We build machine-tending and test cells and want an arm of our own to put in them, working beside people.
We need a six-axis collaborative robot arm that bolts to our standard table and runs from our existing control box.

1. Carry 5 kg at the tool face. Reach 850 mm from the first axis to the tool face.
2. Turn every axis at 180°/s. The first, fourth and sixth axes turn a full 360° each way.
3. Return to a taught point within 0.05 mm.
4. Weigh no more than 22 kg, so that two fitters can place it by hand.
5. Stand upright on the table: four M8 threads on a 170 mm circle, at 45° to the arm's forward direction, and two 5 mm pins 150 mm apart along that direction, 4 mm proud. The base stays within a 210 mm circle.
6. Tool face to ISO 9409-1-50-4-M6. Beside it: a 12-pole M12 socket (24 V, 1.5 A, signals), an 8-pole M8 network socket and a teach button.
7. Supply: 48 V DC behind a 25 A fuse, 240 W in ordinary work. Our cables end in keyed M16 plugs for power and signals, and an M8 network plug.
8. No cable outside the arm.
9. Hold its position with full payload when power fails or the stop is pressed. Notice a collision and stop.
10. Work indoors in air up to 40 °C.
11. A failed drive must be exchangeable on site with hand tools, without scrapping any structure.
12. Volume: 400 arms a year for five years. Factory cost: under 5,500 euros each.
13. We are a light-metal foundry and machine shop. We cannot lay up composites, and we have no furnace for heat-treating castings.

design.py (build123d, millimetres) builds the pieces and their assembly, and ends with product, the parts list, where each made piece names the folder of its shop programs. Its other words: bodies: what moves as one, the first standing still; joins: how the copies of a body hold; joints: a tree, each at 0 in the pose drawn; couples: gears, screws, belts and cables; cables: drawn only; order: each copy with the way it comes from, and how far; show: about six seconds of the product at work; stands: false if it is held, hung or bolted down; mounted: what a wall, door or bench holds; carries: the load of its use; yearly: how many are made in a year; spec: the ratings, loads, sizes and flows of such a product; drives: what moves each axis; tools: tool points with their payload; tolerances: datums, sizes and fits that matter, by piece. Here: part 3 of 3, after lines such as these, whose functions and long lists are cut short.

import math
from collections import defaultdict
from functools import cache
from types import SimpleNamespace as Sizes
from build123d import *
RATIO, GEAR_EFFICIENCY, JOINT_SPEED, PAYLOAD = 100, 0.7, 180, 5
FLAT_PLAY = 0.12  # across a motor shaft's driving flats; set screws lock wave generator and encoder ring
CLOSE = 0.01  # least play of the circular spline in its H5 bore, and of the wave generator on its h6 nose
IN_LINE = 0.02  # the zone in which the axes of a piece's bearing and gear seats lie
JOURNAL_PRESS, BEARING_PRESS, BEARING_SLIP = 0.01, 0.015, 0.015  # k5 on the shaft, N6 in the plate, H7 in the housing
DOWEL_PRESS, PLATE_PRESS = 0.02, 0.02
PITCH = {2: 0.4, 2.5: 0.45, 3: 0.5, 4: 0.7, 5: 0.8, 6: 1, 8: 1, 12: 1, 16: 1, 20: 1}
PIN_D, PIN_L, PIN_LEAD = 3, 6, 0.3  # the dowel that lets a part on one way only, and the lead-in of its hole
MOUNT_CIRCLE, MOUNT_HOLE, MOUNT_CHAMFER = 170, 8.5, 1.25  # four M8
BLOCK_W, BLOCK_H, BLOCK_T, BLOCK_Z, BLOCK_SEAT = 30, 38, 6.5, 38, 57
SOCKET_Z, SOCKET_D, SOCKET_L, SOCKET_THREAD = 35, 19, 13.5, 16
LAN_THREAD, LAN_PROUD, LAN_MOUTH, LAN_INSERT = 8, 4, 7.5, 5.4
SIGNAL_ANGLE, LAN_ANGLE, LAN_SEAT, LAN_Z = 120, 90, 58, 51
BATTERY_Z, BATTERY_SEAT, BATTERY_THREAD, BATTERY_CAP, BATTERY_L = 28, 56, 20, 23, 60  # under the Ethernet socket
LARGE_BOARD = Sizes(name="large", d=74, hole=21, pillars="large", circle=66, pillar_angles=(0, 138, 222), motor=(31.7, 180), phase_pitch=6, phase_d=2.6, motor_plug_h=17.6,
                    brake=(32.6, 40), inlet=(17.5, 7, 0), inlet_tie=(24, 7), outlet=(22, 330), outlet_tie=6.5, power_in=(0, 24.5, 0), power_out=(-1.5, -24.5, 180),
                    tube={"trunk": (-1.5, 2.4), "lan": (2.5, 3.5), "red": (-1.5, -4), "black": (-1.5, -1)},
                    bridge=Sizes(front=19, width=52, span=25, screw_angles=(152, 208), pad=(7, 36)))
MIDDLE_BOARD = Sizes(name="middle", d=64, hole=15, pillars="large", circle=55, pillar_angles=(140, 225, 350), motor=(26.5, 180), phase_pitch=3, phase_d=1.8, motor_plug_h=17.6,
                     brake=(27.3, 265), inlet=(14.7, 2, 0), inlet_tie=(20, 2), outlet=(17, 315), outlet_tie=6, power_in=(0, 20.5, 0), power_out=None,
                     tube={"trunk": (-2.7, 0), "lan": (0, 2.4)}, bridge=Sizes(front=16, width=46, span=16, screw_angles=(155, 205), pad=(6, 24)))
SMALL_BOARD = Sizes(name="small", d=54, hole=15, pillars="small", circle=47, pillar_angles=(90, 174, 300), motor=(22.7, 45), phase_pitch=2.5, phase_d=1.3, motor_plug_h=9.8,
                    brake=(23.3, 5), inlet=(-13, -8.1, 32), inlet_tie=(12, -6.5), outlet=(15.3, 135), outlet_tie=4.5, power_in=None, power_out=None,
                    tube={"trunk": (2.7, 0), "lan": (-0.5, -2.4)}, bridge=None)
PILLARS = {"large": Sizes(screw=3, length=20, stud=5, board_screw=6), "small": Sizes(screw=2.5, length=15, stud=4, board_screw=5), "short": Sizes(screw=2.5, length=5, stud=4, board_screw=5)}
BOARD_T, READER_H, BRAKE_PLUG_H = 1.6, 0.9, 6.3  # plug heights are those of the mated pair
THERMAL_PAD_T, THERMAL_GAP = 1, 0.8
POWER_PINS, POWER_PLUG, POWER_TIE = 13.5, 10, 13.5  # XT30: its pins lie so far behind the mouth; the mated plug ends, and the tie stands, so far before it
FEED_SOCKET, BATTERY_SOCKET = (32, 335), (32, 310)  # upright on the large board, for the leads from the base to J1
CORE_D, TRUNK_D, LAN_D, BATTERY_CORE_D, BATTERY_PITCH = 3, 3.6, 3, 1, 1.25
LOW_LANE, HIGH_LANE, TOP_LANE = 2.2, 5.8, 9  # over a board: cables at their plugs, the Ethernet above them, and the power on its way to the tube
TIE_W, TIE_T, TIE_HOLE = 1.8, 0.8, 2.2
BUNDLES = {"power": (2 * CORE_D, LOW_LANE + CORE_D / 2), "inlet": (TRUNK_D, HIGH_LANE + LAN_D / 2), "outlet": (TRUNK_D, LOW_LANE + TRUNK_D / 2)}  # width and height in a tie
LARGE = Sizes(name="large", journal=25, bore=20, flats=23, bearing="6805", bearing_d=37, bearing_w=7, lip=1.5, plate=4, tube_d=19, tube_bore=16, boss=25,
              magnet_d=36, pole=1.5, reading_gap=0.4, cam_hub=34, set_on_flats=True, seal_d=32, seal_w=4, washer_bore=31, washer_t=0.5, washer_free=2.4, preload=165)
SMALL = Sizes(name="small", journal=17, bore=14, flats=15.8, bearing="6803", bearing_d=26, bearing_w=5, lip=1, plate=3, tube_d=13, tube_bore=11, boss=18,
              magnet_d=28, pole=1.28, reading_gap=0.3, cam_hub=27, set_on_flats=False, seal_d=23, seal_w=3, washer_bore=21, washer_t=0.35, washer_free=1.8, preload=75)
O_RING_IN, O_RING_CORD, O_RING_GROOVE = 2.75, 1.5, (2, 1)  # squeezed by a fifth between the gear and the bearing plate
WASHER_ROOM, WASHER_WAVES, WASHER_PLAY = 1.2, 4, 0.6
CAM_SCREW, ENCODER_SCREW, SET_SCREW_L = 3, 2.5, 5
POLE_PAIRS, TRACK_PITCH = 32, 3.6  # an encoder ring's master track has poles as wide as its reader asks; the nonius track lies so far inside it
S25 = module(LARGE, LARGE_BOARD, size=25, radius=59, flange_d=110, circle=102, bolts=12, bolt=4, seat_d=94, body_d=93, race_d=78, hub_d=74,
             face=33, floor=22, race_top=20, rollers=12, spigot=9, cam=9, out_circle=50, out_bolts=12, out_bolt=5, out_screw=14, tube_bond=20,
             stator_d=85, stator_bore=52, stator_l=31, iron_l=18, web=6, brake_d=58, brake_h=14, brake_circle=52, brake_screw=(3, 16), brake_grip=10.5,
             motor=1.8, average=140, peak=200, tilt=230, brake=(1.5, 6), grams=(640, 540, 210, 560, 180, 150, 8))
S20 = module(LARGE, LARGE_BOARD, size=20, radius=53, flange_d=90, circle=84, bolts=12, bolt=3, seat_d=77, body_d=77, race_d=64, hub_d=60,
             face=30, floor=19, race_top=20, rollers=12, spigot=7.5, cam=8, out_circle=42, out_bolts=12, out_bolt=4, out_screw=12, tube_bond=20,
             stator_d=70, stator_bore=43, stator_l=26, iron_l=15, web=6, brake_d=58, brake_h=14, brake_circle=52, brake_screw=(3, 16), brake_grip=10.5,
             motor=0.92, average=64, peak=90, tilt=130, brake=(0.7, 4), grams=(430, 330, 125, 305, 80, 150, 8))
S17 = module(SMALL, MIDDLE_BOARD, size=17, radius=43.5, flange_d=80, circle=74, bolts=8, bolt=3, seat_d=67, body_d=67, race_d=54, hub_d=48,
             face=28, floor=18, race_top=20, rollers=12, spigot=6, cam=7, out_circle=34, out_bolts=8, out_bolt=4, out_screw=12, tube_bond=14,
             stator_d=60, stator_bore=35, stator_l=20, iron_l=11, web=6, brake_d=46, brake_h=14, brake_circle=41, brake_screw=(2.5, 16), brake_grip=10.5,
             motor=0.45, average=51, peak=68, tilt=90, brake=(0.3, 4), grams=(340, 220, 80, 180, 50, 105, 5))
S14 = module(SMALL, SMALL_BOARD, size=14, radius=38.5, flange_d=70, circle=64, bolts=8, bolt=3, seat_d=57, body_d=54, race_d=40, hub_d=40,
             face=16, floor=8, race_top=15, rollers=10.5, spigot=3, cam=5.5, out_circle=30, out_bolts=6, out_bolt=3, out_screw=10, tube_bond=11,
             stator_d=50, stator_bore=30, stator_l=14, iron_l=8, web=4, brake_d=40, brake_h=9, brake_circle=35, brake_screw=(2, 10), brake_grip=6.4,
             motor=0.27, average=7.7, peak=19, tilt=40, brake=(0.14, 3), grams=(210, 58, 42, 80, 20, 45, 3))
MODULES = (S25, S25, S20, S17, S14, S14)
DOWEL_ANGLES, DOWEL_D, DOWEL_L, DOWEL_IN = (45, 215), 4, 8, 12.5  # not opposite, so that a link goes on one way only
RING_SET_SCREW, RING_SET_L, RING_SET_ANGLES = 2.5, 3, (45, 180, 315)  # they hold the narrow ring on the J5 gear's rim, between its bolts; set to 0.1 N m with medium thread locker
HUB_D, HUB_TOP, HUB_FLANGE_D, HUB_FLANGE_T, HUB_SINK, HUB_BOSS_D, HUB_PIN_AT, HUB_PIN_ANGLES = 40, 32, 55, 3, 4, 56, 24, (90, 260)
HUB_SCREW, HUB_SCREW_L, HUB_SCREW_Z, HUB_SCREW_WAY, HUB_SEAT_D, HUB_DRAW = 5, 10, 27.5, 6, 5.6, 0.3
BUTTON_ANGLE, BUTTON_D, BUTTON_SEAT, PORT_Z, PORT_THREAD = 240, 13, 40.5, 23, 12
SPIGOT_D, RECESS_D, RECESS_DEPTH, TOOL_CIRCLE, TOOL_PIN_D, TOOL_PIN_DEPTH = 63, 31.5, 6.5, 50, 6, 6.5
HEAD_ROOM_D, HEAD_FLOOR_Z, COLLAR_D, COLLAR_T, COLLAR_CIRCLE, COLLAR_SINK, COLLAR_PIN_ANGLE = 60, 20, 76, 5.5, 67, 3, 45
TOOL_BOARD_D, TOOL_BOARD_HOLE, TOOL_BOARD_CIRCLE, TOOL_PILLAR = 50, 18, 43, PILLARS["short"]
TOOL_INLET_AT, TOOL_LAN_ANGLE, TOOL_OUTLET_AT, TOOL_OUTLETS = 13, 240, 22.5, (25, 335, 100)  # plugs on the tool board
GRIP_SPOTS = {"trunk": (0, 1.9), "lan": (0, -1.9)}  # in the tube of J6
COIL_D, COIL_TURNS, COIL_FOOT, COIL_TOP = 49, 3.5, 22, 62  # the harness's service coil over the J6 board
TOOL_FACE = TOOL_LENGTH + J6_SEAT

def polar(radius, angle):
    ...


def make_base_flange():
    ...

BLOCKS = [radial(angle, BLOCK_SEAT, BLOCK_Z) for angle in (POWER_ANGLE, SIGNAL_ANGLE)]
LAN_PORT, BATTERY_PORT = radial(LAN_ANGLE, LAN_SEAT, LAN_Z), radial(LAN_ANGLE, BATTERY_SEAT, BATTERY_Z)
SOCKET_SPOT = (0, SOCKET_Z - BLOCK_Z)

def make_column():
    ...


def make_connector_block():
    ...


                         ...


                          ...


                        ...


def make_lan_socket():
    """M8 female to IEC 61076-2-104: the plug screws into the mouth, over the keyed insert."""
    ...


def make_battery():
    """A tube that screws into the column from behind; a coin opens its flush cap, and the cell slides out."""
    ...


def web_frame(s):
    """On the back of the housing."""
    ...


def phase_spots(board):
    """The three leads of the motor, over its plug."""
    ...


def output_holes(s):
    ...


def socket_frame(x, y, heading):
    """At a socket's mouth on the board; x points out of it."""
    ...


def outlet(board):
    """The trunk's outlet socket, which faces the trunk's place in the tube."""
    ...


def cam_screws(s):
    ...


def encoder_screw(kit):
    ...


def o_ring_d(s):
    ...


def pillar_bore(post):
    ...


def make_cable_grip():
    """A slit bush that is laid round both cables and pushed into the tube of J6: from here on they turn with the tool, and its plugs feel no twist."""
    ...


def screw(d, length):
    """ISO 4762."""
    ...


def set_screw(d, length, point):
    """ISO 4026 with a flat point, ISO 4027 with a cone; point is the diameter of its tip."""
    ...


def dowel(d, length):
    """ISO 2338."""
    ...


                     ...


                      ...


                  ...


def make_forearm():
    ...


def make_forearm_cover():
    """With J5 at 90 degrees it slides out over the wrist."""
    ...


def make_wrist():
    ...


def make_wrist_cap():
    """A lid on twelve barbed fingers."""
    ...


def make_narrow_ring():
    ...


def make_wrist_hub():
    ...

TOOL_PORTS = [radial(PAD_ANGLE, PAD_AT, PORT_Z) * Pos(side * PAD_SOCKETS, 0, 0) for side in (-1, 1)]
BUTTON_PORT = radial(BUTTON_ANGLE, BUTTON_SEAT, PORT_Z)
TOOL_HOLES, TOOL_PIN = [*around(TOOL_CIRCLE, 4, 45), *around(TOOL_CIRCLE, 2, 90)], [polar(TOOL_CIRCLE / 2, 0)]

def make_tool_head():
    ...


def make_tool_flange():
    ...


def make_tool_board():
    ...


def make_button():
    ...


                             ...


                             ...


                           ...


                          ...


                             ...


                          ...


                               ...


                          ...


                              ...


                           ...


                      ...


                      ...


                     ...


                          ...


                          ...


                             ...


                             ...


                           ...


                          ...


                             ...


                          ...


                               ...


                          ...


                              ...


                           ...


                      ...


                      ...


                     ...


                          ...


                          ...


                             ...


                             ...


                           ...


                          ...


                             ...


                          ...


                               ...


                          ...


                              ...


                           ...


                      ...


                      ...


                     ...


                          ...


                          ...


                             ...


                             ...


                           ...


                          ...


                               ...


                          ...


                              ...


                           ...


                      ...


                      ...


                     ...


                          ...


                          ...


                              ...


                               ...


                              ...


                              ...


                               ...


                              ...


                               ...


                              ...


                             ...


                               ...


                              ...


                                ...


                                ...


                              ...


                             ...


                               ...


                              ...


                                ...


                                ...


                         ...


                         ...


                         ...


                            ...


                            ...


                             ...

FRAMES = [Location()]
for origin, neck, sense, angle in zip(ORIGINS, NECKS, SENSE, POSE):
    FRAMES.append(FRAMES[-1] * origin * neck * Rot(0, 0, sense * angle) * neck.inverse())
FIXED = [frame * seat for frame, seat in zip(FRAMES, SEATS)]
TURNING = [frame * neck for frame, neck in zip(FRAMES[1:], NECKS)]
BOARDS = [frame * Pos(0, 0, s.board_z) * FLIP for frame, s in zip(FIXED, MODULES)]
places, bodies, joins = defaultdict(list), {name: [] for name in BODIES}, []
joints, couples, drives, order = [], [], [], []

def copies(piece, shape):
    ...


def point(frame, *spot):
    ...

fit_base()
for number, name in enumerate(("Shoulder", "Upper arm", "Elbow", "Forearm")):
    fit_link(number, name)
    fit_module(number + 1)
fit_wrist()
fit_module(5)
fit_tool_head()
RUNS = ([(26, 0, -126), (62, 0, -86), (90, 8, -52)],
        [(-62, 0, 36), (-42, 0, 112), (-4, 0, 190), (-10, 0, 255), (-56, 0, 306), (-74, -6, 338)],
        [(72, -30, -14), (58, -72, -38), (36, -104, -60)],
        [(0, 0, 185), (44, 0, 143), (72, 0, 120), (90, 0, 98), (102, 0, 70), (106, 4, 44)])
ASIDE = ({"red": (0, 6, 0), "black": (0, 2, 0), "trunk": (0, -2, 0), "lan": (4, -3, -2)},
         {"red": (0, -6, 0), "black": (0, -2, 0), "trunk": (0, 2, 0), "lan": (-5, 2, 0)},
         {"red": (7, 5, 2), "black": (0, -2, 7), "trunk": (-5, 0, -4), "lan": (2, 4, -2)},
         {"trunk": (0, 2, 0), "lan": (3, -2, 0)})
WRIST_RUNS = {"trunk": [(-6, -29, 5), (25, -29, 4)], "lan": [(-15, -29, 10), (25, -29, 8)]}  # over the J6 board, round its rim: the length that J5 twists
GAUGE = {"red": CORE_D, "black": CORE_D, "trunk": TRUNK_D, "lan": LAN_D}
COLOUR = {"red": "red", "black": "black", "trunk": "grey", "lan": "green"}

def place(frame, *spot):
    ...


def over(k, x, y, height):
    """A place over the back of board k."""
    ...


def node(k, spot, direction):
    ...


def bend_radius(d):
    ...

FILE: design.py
def laid(k, d, corners):
    """A run on body k, with each corner rounded by an arc of three diameters' radius."""
    nodes, radius = [node(k, corners[0], corners[1] - corners[0])], bend_radius(d)
    for before, corner, after in zip(corners, corners[1:], corners[2:]):
        a, b = (corner - before).normalized(), (after - corner).normalized()
        turn = math.radians(a.get_angle(b))
        if turn < 0.1:
            nodes.append(node(k, corner, a + b))
        else:
            start, inward = corner - a * radius * math.tan(turn / 2), (b - a * a.dot(b)).normalized()
            nodes += [node(k, start + (a * math.sin(t) + inward * (1 - math.cos(t))) * radius, a * math.cos(t) + inward * math.sin(t))
                      for t in ((0, turn / 2, turn) if turn > 0.8 else (0, turn))]
    return [*nodes, node(k, corners[-1], corners[-1] - corners[-2])]


def on_line(frame, reach, aside=0):
    return tuple(place(frame, reach, aside))[:2]


def power_line(mouth, name, reach, outward):
    """A spot on one core's line before a power socket; seen along the way that the power takes, plus is on the right."""
    return on_line(socket_frame(*mouth), reach, (-1 if (name == "red") == outward else 1) * CORE_D / 2)


def arriving(k, name):
    """The corners from the rim of board k through the cable's tie to its socket; the Ethernet lies on the trunk and goes on."""
    board = MODULES[k].board
    if name in ("red", "black"):
        return [over(k, *power_line(board.power_in, name, reach, False), LOW_LANE) for reach in (POWER_TIE + 11, 0)]
    x, y = board.inlet_tie
    if name == "lan":
        return [over(k, x + 13, y, HIGH_LANE), over(k, x - 2, y, HIGH_LANE)]
    mouth_x, mouth_y, heading = board.inlet
    veer = [over(k, mouth_x + (y - mouth_y) / math.tan(math.radians(heading)), y, LOW_LANE)] if heading else []
    return [over(k, x + 13, y, LOW_LANE), *veer, over(k, *on_line(socket_frame(*board.inlet), -1), LOW_LANE)]


def leaving(k, name):
    """The corners from the cable's socket on board k through its tie, and into the cable tube."""
    board, spot = MODULES[k].board, MODULES[k].board.tube[name]
    if name in ("red", "black"):
        x, y = power_line(board.power_out, name, POWER_TIE + 3, True)
        turn = x - abs(y - spot[1]) / 2 - 1.5
        start = [over(k, *power_line(board.power_out, name, 0, True), LOW_LANE), over(k, x, y, LOW_LANE), over(k, turn, y, TOP_LANE), over(k, turn, spot[1], TOP_LANE)]
    else:
        start = [] if name == "lan" else [over(k, *polar(*board.outlet), LOW_LANE)]
    return [*start, over(k, *spot, {"trunk": LOW_LANE, "lan": HIGH_LANE}.get(name, TOP_LANE)), over(k, *spot, -20)]


def through_link(k, name):
    """The corners from the cable tube of joint k to the next board. The joint's twist spreads over this length and the tube."""
    x, y = MODULES[k].board.tube[name]
    tube = place(FIXED[k], x, -y, MODULES[k].face)
    if k < 4:
        between = [place(FIXED[k], x, -y, MODULES[k].tube_top + 13), *(place(FRAMES[k + 1] * Pos(*spot), *ASIDE[k][name]) for spot in RUNS[k])]
    else:
        between = [place(FIXED[k], x, -y, HUB_TOP + 8), *(over(5, *spot) for spot in WRIST_RUNS[name])]
    return [tube, *between, *arriving(k + 1, name)]

def service_coil(name, start):
    """From its tie on the J6 board a cable swings out, winds up the wrist and comes down the axis into the grip; a turn of J6 only opens or closes the coil."""
    d, grip = GAUGE[name], place(BOARDS[5].inverse() * TURNING[5], *GRIP_SPOTS[name], 0)
    swing, radius, end = bend_radius(TRUNK_D) + 1, COIL_D / 2, math.degrees(math.atan2(grip.Y, grip.X)) - 90
    near = Vector(polar(radius + 5 - swing, start))
    sweep = 360 * round((start + 360 * COIL_TURNS - end) / 360) + end - start
    line = [(near + Vector(polar(swing, start + turn)), COIL_FOOT - (COIL_FOOT - HIGH_LANE) * (1 - math.cos(math.radians(turn))) / 2) for turn in range(-180, 0)]
    line += [(Vector(polar(radius + 2.5 + 2.5 * math.cos(math.radians(min(turn, 180))), start + turn)), COIL_FOOT + (COIL_TOP - COIL_FOOT) * turn / sweep) for turn in range(round(sweep) + 1)]
    line = [over(5, spot.X, spot.Y, height) for spot, height in line]
    corners = [over(5, *tuple(Vector(x, y).rotate(Axis.Z, end))[:2], COIL_TOP) for x, y in ((radius, 0), (radius, radius), (0, radius))]
    return [*(node(5, line[k], line[k + 1] - line[k]) for k in range(45, len(line) - 20, 45)),
            *laid(5, d, [*corners, over(5, grip.X, grip.Y, COIL_TOP), over(5, grip.X, grip.Y, 10)])]


def to_tool_board(name, angle):
    spot, deck = GRIP_SPOTS[name], HEAD_FLOOR_Z + TOOL_PILLAR.length + BOARD_T + 2
    return laid(6, GAUGE[name], [place(TURNING[5], *corner) for corner in ((*spot, S14.tube_end), (*spot, deck), (*polar(TOOL_INLET_AT, angle), deck))])


def cable(d, colour, *runs):
    return {"d": d, "finish": f"{colour} rubber", "through": [spot for run in runs for spot in run]}


def base_leads():
    """From the sockets and the battery in the column to the J1 board."""
    def tail(block, aside, inward):
        return [place(block, SOCKET_SPOT[0] + aside[0], SOCKET_SPOT[1] + aside[1], BLOCK_T - 12 - reach) for reach in (0, inward)]

    leads = []
    for name, side in (("red", 1), ("black", -1)):
        into, feed = arriving(0, name), on_line(Rot(0, 0, FEED_SOCKET[1]), FEED_SOCKET[0], 2.5 * side)
        leads += [cable(CORE_D, name, laid(0, CORE_D, [*tail(BLOCKS[0], (-2 * side, -2), 18), Vector(into[0].X + 2 * side, into[0].Y, SOCKET_Z - 2), *into])),
                  cable(CORE_D, name, laid(0, CORE_D, [*tail(BLOCKS[0], (2 * side, 2), 14), over(0, *feed, 34 + 3 * side), over(0, *feed, 11)]))]
    into = arriving(0, "trunk")
    leads.append(cable(TRUNK_D, "grey", laid(0, TRUNK_D, [*tail(BLOCKS[1], (0, 0), 20), Vector(0, -2, SOCKET_Z + 9), Vector(into[0].X + 4, into[0].Y, SOCKET_Z + 9), *into])))
    plug = polar(*BATTERY_SOCKET)
    start = [place(BATTERY_PORT, 0, 0, -BATTERY_L - reach) for reach in (0, 16)]
    stacked, abreast = [*start, over(0, 17, 20, 44)], [over(0, 14, -8, 39), over(0, *plug, 20), over(0, *plug, 4)]
    pitch = over(0, *polar(BATTERY_PITCH, BATTERY_SOCKET[1] + 90), 0) - over(0, 0, 0, 0)
    for pin, colour in zip((-1, 0, 1), ("red", "black", "yellow")):  # plus, minus and the charging core
        corners = [spot + (0, 0, BATTERY_PITCH * pin) for spot in stacked] + [spot + pitch * pin for spot in abreast]
        leads.append(cable(BATTERY_CORE_D, colour, laid(0, BATTERY_CORE_D, corners)))
    return leads


def module_leads(k):
    """The motor's three sleeved leads come straight through the web to their plug; the brake's twin lead leaves its side."""
    s, web = MODULES[k], FIXED[k] * web_frame(MODULES[k])
    leads = [cable(s.board.phase_d, "orange", laid(k, s.board.phase_d, [place(web, *spot, z) for z in (-s.web - 0.5, s.pillar.length - s.board.motor_plug_h + 8)])) for spot in phase_spots(s.board)]
    radius, angle = s.board.brake
    side = polar(s.brake_d / 2, angle - math.degrees(math.acos(s.brake_d / 2 / radius)) / 2 - 8)
    return [*leads, cable(1.2, "blue", laid(k, 1.2, [place(web, *side, 2), place(web, *polar(radius, angle), 2), place(web, *polar(radius, angle), s.pillar.length - BRAKE_PLUG_H + 2)]))]


def tool_leads():
    """Each runs a third of the way round the board, so that it is plugged with the board lifted out."""
    leads, slot, socket_z = [], (HEAD_ROOM_D + TOOL_BOARD_D) / 4, HEAD_FLOOR_Z + TOOL_PILLAR.length - 1.5
    for port, end, z in zip((*TOOL_PORTS, BUTTON_PORT), TOOL_OUTLETS, (socket_z - 1.5, socket_z, socket_z + 1.5)):
        tail = place(port, 0, 0, -12)
        start = math.degrees(math.atan2(tail.Y, tail.X))
        sweep = (end - start + 180) % 360 - 180
        ring = [(*polar(slot, start + sweep * k / 5), z) for k in range(1, 5)]
        leads.append(cable(1.2, "grey", laid(6, 1.2, [place(TURNING[5], *spot) for spot in (tuple(place(port, 0, 0, -11)), tuple(place(port, 0, 0, -15)), *ring, (*polar(slot, end), socket_z), (*polar(TOOL_OUTLET_AT - 1, end), socket_z))])))
    return leads


def harness():
    cables = [*base_leads(), *(lead for k in range(6) for lead in module_leads(k)), *tool_leads()]
    for k, s in enumerate(MODULES[:5]):
        for name in [name for name in s.board.tube if name != "lan"]:
            cables.append(cable(GAUGE[name], COLOUR[name], laid(k, GAUGE[name], leaving(k, name)), laid(k + 1, GAUGE[name], through_link(k, name))))
    tied = [over(5, *on_line(socket_frame(*outlet(SMALL_BOARD)), reach), LOW_LANE) for reach in (0, SMALL_BOARD.outlet_tie)]
    cables.append(cable(TRUNK_D, COLOUR["trunk"], laid(5, TRUNK_D, tied), service_coil("trunk", 90), to_tool_board("trunk", 0)))
    rim = arriving(0, "lan")
    lan, corners = [], [place(LAN_PORT, 0, 0, -12), place(LAN_PORT, 0, 0, -34), Vector(rim[0].X - 4, rim[0].Y, LAN_Z - 2), *rim]
    for k in range(5):
        lan += laid(k, LAN_D, [*corners, *leaving(k, "lan")])
        corners = through_link(k, "lan")
    return [*cables, cable(LAN_D, COLOUR["lan"], lan, laid(5, LAN_D, corners), service_coil("lan", 270), to_tool_board("lan", TOOL_LAN_ANGLE))]


# ======== What is made and what is bought

def made(name, material, finish):
    return name, {"folder": name.lower().replace(" ", "_"), "material": material, "finish": finish}


def bought(name, what, finish, material, grams, *threads, **more):
    return name, {"bought": what, "finish": finish, "material": material, "grams": grams, **more, **({"threads": list(threads)} if threads else {})}


def thread(male, d, spot, z0, z1, pitch=None):
    return {"male": male, "d": d, "pitch": pitch or PITCH[d], "from": [*spot, z0], "to": [*spot, z1]}


def cross_thread(d, frame, start):
    """For a set screw on the motor shaft."""
    return {"male": False, "d": d, "pitch": PITCH[d], "from": point(frame, 0, 0, start), "to": point(frame, 0, 0, FLAT_PLAY / 2 - SET_SCREW_L)}


# The links stay as cast. The module screws have two diameters of thread in them, and are set to 3 kN (M4) and 1.7 kN (M3): that holds each gear's peak by friction.
ALLOY, STRONG_ALLOY, CAST_ALLOY = "aluminium 6061-T6", "aluminium 7075-T6", "aluminium A356"
SATIN, GLOSS = "aluminium", "white paint"
pieces = [
    *[made(name, CAST_ALLOY, GLOSS) for name in ("Shoulder", "Upper arm", "Elbow", "Forearm", "Wrist")],
    *[made(name, "PC-ABS", "white plastic") for name in ("Forearm cover", "Wrist cap")],
    *[made(name, ALLOY, SATIN) for name in ("Base flange", "Column", "Connector block", "Narrow ring", "Tool head", "Tool flange", "Heat bridge large", "Heat bridge middle")],
    made("Wrist hub", STRONG_ALLOY, SATIN),
    *[made(name, "FR4", "green plastic") for name in ("Drive board large", "Drive board middle", "Drive board small", "Tool board")],
    bought("Power socket", "keyed panel socket M16, 4 poles, 60 V 25 A", "dark grey paint", "zinc", 28, thread(True, SOCKET_THREAD, (0, 0), 0, -12, 1)),
    bought("Signal socket", "keyed panel socket M16, 6 poles, 60 V 2 A", "dark grey paint", "zinc", 25, thread(True, SOCKET_THREAD, (0, 0), 0, -12, 1)),
    bought("LAN socket", "panel socket M8 female, 8 poles, Ethernet, in an M12 body, with lead and plug", "stainless steel", "brass C360", 11,
           thread(True, PORT_THREAD, (0, 0), 0, -12), thread(False, LAN_THREAD, (0, 0), LAN_PROUD, LAN_PROUD - LAN_MOUTH)),
    bought("Tool socket", "panel socket M12, A-coded, 12 poles, 30 V 1.5 A", "stainless steel", "brass C360", 14, thread(True, PORT_THREAD, (0, 0), 0, -12, 1)),
    bought("Button", "push button M12 with light ring, 24 V 0.1 A", "stainless steel", "stainless steel 304", 8, thread(True, PORT_THREAD, (0, 0), 0, -12, 1)),
    bought("Battery", "encoder backup pack 3.7 V 0.8 Ah in a panel holder M20 with screw cap, lithium cell with protection, charger and thermistor", "dark grey plastic", "ABS", 32,
           thread(True, BATTERY_THREAD, (0, 0), 0, -12)),
    bought("Cable grip", f"slit two-cable grommet for a {SMALL.tube_bore} mm bore", "black rubber", "rubber NBR", 1.5),
    bought("Cone screw", f"set screw ISO 4027 M{HUB_SCREW}x{HUB_SCREW_L}, cone point, 45H", "blackened steel", "alloy steel 42CrMo4", 1.1, thread(True, HUB_SCREW, (0, 0), 0, 2 - HUB_SCREW_L)),
    *[bought(f"Thermal pad {board.name}", f"thermal pad {board.bridge.pad[1]} x {board.bridge.pad[0]} x {THERMAL_PAD_T}, insulating silicone gap filler, 6 W/mK, self-adhesive",
             "blue rubber", "silicone", round(0.003 * math.prod(board.bridge.pad) * THERMAL_PAD_T, 1)) for board in (LARGE_BOARD, MIDDLE_BOARD)],
    *[bought(f"Cable tie {bundle}", f"cable tie {TIE_W} x 70", "white plastic", "PA6", 0.1) for bundle in BUNDLES],
    *[bought(f"Pillar {name}", f"hexagon spacer M{post.screw} x {post.length}, male-female", "brass", "brass C360", round(0.02 * post.screw ** 2 * post.length, 1),
             thread(True, post.screw, (0, 0), 0, -post.stud), thread(False, post.screw, (0, 0), post.length, post.length - pillar_bore(post))) for name, post in PILLARS.items()],
    *[(name, {"bought": f"{standard} {name.split()[-1]}"}) for kind, standard in (("Screw", "ISO4762"), ("Set screw", "ISO4026"), ("Dowel", "ISO2338")) for name in places if name.startswith(kind)]]
for s in (S25, S20, S17, S14):
    gear = f"strain wave reducer size {s.size}, {RATIO}:1, hollow, {'flat' if s.flat else 'long cup'}, {s.average} N m on average, with crossed roller output bearing for {s.tilt} N m"
    motor = f"frameless brushless motor {s.stator_d} x {s.stator_l}, 48 V, {s.motor} N m, 3000 rpm"
    brake = f"spring-applied friction brake {s.brake_d} x {s.brake_h}, 24 V {s.brake[1]} W, {s.brake[0]} N m"
    pieces += [
        *[made(f"{name} {s.size}", ALLOY, SATIN) for name in ("Motor housing", "Bearing plate", "Cable tube", "Clamp half") if f"{name} {s.size}" in places],
        *[made(f"{name} {s.size}", STRONG_ALLOY, SATIN) for name in ("Motor shaft", "Output flange") if f"{name} {s.size}" in places],
        bought(f"Circular spline {s.size}", gear, "steel", "alloy steel 42CrMo4", s.grams[0]),
        bought(f"Flexspline {s.size}", gear, "steel", "alloy steel 42CrMo4", s.grams[1], *[thread(False, s.out_bolt, spot, s.face, s.floor + 1) for spot in output_holes(s)]),
        bought(f"Wave generator {s.size}", gear, "blackened steel", "bearing steel 100Cr6", s.grams[2], *[cross_thread(CAM_SCREW, frame, 0) for frame in cam_screws(s)]),
        bought(f"Stator {s.size}", motor, "copper", "copper", s.grams[3]),
        bought(f"Rotor {s.size}", motor, "blackened steel", "steel C45", s.grams[4]),
        bought(f"Brake body {s.size}", brake, "zinc steel", "steel C45", s.grams[5]),
        bought(f"Brake disc {s.size}", brake, "brown plastic", "bakelite", s.grams[6]),
        bought(f"Output seal {s.size}", f"rotary lip seal {s.race_d} x {s.race_d + 6} x 2, supplied with the gear", "black rubber", "rubber NBR", 1),
        bought(f"O ring {s.size}", f"O-ring {o_ring_d(s) - O_RING_CORD:g} x {O_RING_CORD}, NBR", "black rubber", "rubber NBR", 0.5)]
for kit in (LARGE, SMALL):
    pieces += [
        *[(f"Bearing {ring} {kit.name}", {"bought": f"BEARING {kit.bearing}"}) for ring in ("inner", "outer")],  # sealed, 2RS
        bought(f"Wave washer {kit.name}", f"wave spring {kit.washer_bore} x {kit.bearing_d - WASHER_PLAY} x {kit.washer_t}, {WASHER_WAVES} waves, free height {kit.washer_free}, {kit.preload} N at {WASHER_ROOM}",
               "blackened steel", "spring steel", 1.1 if kit is LARGE else 0.45, flexible=True),
        bought(f"Input seal {kit.name}", f"rotary lip seal {kit.journal} x {kit.seal_d} x {kit.seal_w}", "black rubber", "rubber NBR", 1.5 if kit is LARGE else 0.8),
        bought(f"Encoder ring {kit.name}", f"nonius magnet ring {kit.magnet_d} on a hub, {POLE_PAIRS} pairs of {kit.pole} mm poles, 17-bit absolute encoder", "black plastic", "stainless steel 430",
               17 if kit is LARGE else 11, cross_thread(ENCODER_SCREW, encoder_screw(kit), 1)),
        bought(f"Cable guard {kit.name}", f"cable guard grommet for a {kit.tube_bore} mm bore", "black rubber", "rubber NBR", 0.7)]


# ======== Seats that are held closer than the shop's usual fits

def on_seat(d, z):
    return [round(d / 2, 4), 0, round(z, 2)]


def held(d, z, size, **more):
    return {"at": on_seat(d, z), "size": size, **more}


def module_tolerances(s):
    """The seats that centre the rigid wave generator in its gear."""
    front, rear = s.front_bearing_z + s.bearing_w / 2, s.rear_bearing_z + s.bearing_w / 2
    rim = s.spigot_d + PLATE_PRESS, s.plate_z + s.plate / 2
    return {
        f"Motor housing {s.size}": {"features": [held(s.spigot_d, -s.spigot, "H5"), held(s.bearing_d + BEARING_SLIP, rear, "JS6", position=IN_LINE)]},
        f"Bearing plate {s.size}": {"datums": [on_seat(*rim)], "features": [held(*rim, "js6"), held(s.bearing_d - BEARING_PRESS, front, "JS6", position=IN_LINE)]},
        f"Motor shaft {s.size}": {"features": [held(s.journal + JOURNAL_PRESS, rear, "h6", position=IN_LINE)]}}


tolerances = {name: seats for s in (S25, S20, S17, S14) for name, seats in module_tolerances(s).items()}
tolerances["Tool flange"] = {"features": [  # ISO 9409-1: spigot, recess and pin hole
    held(SPIGOT_D - CLOSE, TOOL_FACE - 2, "js6"), held(RECESS_D, TOOL_FACE - 2, "H6"), {"at": [*TOOL_PIN[0], TOOL_FACE - 2], "d": TOOL_PIN_D, "size": "H7"}]}


if __name__ == "__main__":
    assembly = Compound(children=[
        *copies("Base flange", make_base_flange()),  # Base flange
        *copies("Column", make_column()),  # Column
        *copies("Connector block", make_connector_block()),  # Connector block
        *copies("Power socket", make_power_socket()),  # Power socket
        *copies("Signal socket", make_signal_socket()),  # Signal socket
        *copies("LAN socket", make_lan_socket()),  # LAN socket
        *copies("Battery", make_battery()),  # Battery
        *copies("Shoulder", make_shoulder()),  # Shoulder
        *copies("Upper arm", make_upper_arm()),  # Upper arm
        *copies("Elbow", make_elbow()),  # Elbow
        *copies("Forearm", make_forearm()),  # Forearm
        *copies("Forearm cover", make_forearm_cover()),  # Forearm cover
        *copies("Narrow ring", make_narrow_ring()),  # Narrow ring
        *copies("Wrist hub", make_wrist_hub()),  # Wrist hub
        *copies("Wrist", make_wrist()),  # Wrist
        *copies("Wrist cap", make_wrist_cap()),  # Wrist cap
        *copies("Tool head", make_tool_head()),  # Tool head
        *copies("Tool board", make_tool_board()),  # Tool board
        *copies("Tool flange", make_tool_flange()),  # Tool flange
        *copies("Tool socket", make_tool_socket()),  # Tool socket
        *copies("Button", make_button()),  # Button
        *copies("Motor housing 25", make_motor_housing_25()),  # Motor housing 25
        *copies("Bearing plate 25", make_bearing_plate_25()),  # Bearing plate 25
        *copies("Motor shaft 25", make_motor_shaft_25()),  # Motor shaft 25
        *copies("Cable tube 25", make_cable_tube_25()),  # Cable tube 25
        *copies("Output flange 25", make_output_flange_25()),  # Output flange 25
        *copies("Clamp half 25", make_clamp_half_25()),  # Clamp half 25
        *copies("Circular spline 25", make_circular_spline_25()),  # Circular spline 25
        *copies("Flexspline 25", make_flexspline_25()),  # Flexspline 25
        *copies("Wave generator 25", make_wave_generator_25()),  # Wave generator 25
        *copies("Output seal 25", make_output_seal_25()),  # Output seal 25
        *copies("O ring 25", make_o_ring_25()),  # O ring 25
        *copies("Stator 25", make_stator_25()),  # Stator 25
        *copies("Rotor 25", make_rotor_25()),  # Rotor 25
        *copies("Brake body 25", make_brake_body_25()),  # Brake body 25
        *copies("Brake disc 25", make_brake_disc_25()),  # Brake disc 25
        *copies("Motor housing 20", make_motor_housing_20()),  # Motor housing 20
        *copies("Bearing plate 20", make_bearing_plate_20()),  # Bearing plate 20
        *copies("Motor shaft 20", make_motor_shaft_20()),  # Motor shaft 20
        *copies("Cable tube 20", make_cable_tube_20()),  # Cable tube 20
        *copies("Output flange 20", make_output_flange_20()),  # Output flange 20
        *copies("Clamp half 20", make_clamp_half_20()),  # Clamp half 20
        *copies("Circular spline 20", make_circular_spline_20()),  # Circular spline 20
        *copies("Flexspline 20", make_flexspline_20()),  # Flexspline 20
        *copies("Wave generator 20", make_wave_generator_20()),  # Wave generator 20
        *copies("Output seal 20", make_output_seal_20()),  # Output seal 20
        *copies("O ring 20", make_o_ring_20()),  # O ring 20
        *copies("Stator 20", make_stator_20()),  # Stator 20
        *copies("Rotor 20", make_rotor_20()),  # Rotor 20
        *copies("Brake body 20", make_brake_body_20()),  # Brake body 20
        *copies("Brake disc 20", make_brake_disc_20()),  # Brake disc 20
        *copies("Motor housing 17", make_motor_housing_17()),  # Motor housing 17
        *copies("Bearing plate 17", make_bearing_plate_17()),  # Bearing plate 17
        *copies("Motor shaft 17", make_motor_shaft_17()),  # Motor shaft 17
        *copies("Cable tube 17", make_cable_tube_17()),  # Cable tube 17
        *copies("Output flange 17", make_output_flange_17()),  # Output flange 17
        *copies("Clamp half 17", make_clamp_half_17()),  # Clamp half 17
        *copies("Circular spline 17", make_circular_spline_17()),  # Circular spline 17
        *copies("Flexspline 17", make_flexspline_17()),  # Flexspline 17
        *copies("Wave generator 17", make_wave_generator_17()),  # Wave generator 17
        *copies("Output seal 17", make_output_seal_17()),  # Output seal 17
        *copies("O ring 17", make_o_ring_17()),  # O ring 17
        *copies("Stator 17", make_stator_17()),  # Stator 17
        *copies("Rotor 17", make_rotor_17()),  # Rotor 17
        *copies("Brake body 17", make_brake_body_17()),  # Brake body 17
        *copies("Brake disc 17", make_brake_disc_17()),  # Brake disc 17
        *copies("Motor housing 14", make_motor_housing_14()),  # Motor housing 14
        *copies("Bearing plate 14", make_bearing_plate_14()),  # Bearing plate 14
        *copies("Motor shaft 14", make_motor_shaft_14()),  # Motor shaft 14
        *copies("Cable tube 14", make_cable_tube_14()),  # Cable tube 14
        *copies("Circular spline 14", make_circular_spline_14()),  # Circular spline 14
        *copies("Flexspline 14", make_flexspline_14()),  # Flexspline 14
        *copies("Wave generator 14", make_wave_generator_14()),  # Wave generator 14
        *copies("Output seal 14", make_output_seal_14()),  # Output seal 14
        *copies("O ring 14", make_o_ring_14()),  # O ring 14
        *copies("Stator 14", make_stator_14()),  # Stator 14
        *copies("Rotor 14", make_rotor_14()),  # Rotor 14
        *copies("Brake body 14", make_brake_body_14()),  # Brake body 14
        *copies("Brake disc 14", make_brake_disc_14()),  # Brake disc 14
        *copies("Drive board large", make_drive_board_large()),  # Drive board large
        *copies("Drive board middle", make_drive_board_middle()),  # Drive board middle
        *copies("Drive board small", make_drive_board_small()),  # Drive board small
        *copies("Heat bridge large", make_heat_bridge_large()),  # Heat bridge large
        *copies("Heat bridge middle", make_heat_bridge_middle()),  # Heat bridge middle
        *copies("Thermal pad large", make_thermal_pad_large()),  # Thermal pad large
        *copies("Thermal pad middle", make_thermal_pad_middle()),  # Thermal pad middle
        *copies("Wave washer large", make_wave_washer_large()),  # Wave washer large
        *copies("Input seal large", make_input_seal_large()),  # Input seal large
        *copies("Encoder ring large", make_encoder_ring_large()),  # Encoder ring large
        *copies("Cable guard large", make_cable_guard_large()),  # Cable guard large
        *copies("Bearing inner large", make_bearing_inner_large()),  # Bearing inner large
        *copies("Bearing outer large", make_bearing_outer_large()),  # Bearing outer large
        *copies("Wave washer small", make_wave_washer_small()),  # Wave washer small
        *copies("Input seal small", make_input_seal_small()),  # Input seal small
        *copies("Encoder ring small", make_encoder_ring_small()),  # Encoder ring small
        *copies("Cable guard small", make_cable_guard_small()),  # Cable guard small
        *copies("Bearing inner small", make_bearing_inner_small()),  # Bearing inner small
        *copies("Bearing outer small", make_bearing_outer_small()),  # Bearing outer small
        *copies("Pillar large", make_pillar_large()),  # Pillar large
        *copies("Pillar small", make_pillar_small()),  # Pillar small
        *copies("Pillar short", make_pillar_short()),  # Pillar short
        *copies("Cable tie power", make_cable_tie_power()),  # Cable tie power
        *copies("Cable tie inlet", make_cable_tie_inlet()),  # Cable tie inlet
        *copies("Cable tie outlet", make_cable_tie_outlet()),  # Cable tie outlet
        *copies("Cable grip", make_cable_grip()),  # Cable grip
        *copies("Screw M2x10", screw(2, 10)),  # Screw M2x10
        *copies("Screw M2.5x5", screw(2.5, 5)),  # Screw M2.5x5
        *copies("Screw M2.5x8", screw(2.5, 8)),  # Screw M2.5x8
        *copies("Screw M2.5x10", screw(2.5, 10)),  # Screw M2.5x10
        *copies("Screw M2.5x16", screw(2.5, 16)),  # Screw M2.5x16
        *copies("Screw M3x6", screw(3, 6)),  # Screw M3x6
        *copies("Screw M3x8", screw(3, 8)),  # Screw M3x8
        *copies("Screw M3x10", screw(3, 10)),  # Screw M3x10
        *copies("Screw M3x14", screw(3, 14)),  # Screw M3x14
        *copies("Screw M3x16", screw(3, 16)),  # Screw M3x16
        *copies("Screw M4x12", screw(4, 12)),  # Screw M4x12
        *copies("Screw M4x16", screw(4, 16)),  # Screw M4x16
        *copies("Screw M5x14", screw(5, 14)),  # Screw M5x14
        *copies("Screw M5x16", screw(5, 16)),  # Screw M5x16
        *copies("Set screw M2.5x5", set_screw(ENCODER_SCREW, SET_SCREW_L, 1.9)),  # Set screw M2.5x5
        *copies("Set screw M2.5x3", set_screw(RING_SET_SCREW, RING_SET_L, 1.9)),  # Set screw M2.5x3
        *copies("Set screw M3x5", set_screw(CAM_SCREW, SET_SCREW_L, 2.3)),  # Set screw M3x5
        *copies("Cone screw", set_screw(HUB_SCREW, HUB_SCREW_L, HUB_SCREW / 4)),  # Cone screw
        *copies("Dowel 4x8", dowel(DOWEL_D, DOWEL_L)),  # Dowel 4x8
        *copies("Dowel 3x6", dowel(PIN_D, PIN_L)),  # Dowel 3x6
    ])

product = {
    "name": "850 six-axis collaborative robot arm",
    "yearly": 400,
    "pieces": dict(pieces),
    "bodies": bodies,
    "joins": joins,
    "tolerances": tolerances,
    "joints": joints,
    "couples": couples,
    "drives": drives,
    "tools": [{"on": "Tool flange-1", "at": point(TURNING[5], 0, 0, TOOL_FACE), "payload_kg": PAYLOAD}],
    "carries": [{"on": ["Tool flange-1"], "newtons": round(9.81 * PAYLOAD)}],
    # Rails. 48 V from the control box, which has the 25 A fuse, the contactor and, on the arm's side of it, the shunt for braking energy. The arm draws 5 A in
    #   ordinary work and 20.8 A at most, for the seconds of a move. Power socket to J1: two red and black pairs; J1 to J4: one pair from board to board.
    #   These cores are 1.5 mm2 in silicone, and their XT30 plugs bear 15 A for good and 30 A for a minute.
    #   Beyond J4, behind a slow 5 A fuse on its board: two 0.5 mm2 cores of the grey trunk and 6.5 A contacts. J5, J6 and the tool draw 2.6 A rated, 5 A at their peaks.
    #   Stop rail, 48 V, 0.6 A: from the supply's side of the contactor through a 1 A fuse and the stop button, by the signal socket and the trunk, to every drive board.
    #   5 V, 0.6 A, and 3.3 V: a converter and a regulator on each drive board. 24 V, 1.5 A: a converter and a resettable fuse on the tool board.
    #   3.7 V, under 1 mA: the battery feeds the turn counter on each drive board, through one core of the trunk. The J1 board's 5 V charges it by its yellow core.
    # Motors: six MOSFETs on the joint's own board, by the orange leads; phase peaks of 20 A at J1 and J2, 10 A at J3, 8 A at J4, 3 A at J5 and J6.
    #   Each phase is read at a four-terminal shunt. At J1 to J4 the MOSFETs' heat goes by vias, thermal pad and heat bridge into the motor housing.
    # Brakes: from the stop rail by one MOSFET on that board, pulsed to 24 V, and the blue lead. Its gate is held low while the controller is in reset.
    # Encoders: reader and turn counter sit on that board, on its 5 V, facing the magnet ring; an EEPROM beside them holds their settings and calibration.
    #   If a turn count is lost, the joint is levelled to the zero pose within 1.8 degrees, and the motor's absolute angle gives back the calibrated zero.
    # Bus: RS-485 from the signal socket, by two cores of the trunk, to each board and to its terminator on the tool board.
    # Tool socket and button: grey leads to the tool board. Ethernet: the green cable, from the base to the tool board and its socket.
    # Stop: the button on the control box opens the contactor and the stop rail. Without that rail every gate driver lets its bridge float and all six brakes
    #   close by their springs, whatever the firmware does and whatever a sinking arm feeds back into the 48 V.
    # Trunk and Ethernet are fine-strand cores in a braided sleeve. Each length is finished and tested with its plugs, which pass the tubes lengthwise, one after another.
    #   Each has 150 mm to spare in its link, so that a module is plugged and tied before it goes in; the Ethernet is drawn back on a cord for a change of module.
    #   They are drawn as round cables without that slack, straight through their plugs
    "cables": harness(),
    "order": order,
    "show": [
        {"move": {"J1": 50, "J2": 42, "J3": -25, "J5": -2, "J6": -180}, "seconds": 1.5},
        {"move": {"J2": 12, "J3": -38, "J5": 41}, "seconds": 0.8},
        {"move": {"J1": -55, "J4": -180, "J5": -65, "J6": 10}, "seconds": 1.6},
        {"move": {"J2": 48, "J3": -48, "J5": -39, "J6": 185}, "seconds": 1.4},
        {"move": {"J1": 0, "J2": 0, "J3": 0, "J4": 0, "J5": 0, "J6": 0}, "seconds": 1.6}],
    "stands": False,
    "mounted": ["Base flange-1"],
    "spec": {"grams": 20000, "volts": 48, "watts": 240, "mates": [["Base flange-1", f"PCD {MOUNT_CIRCLE}"], ["Tool flange-1", f"PCD {TOOL_CIRCLE}"]]},
}
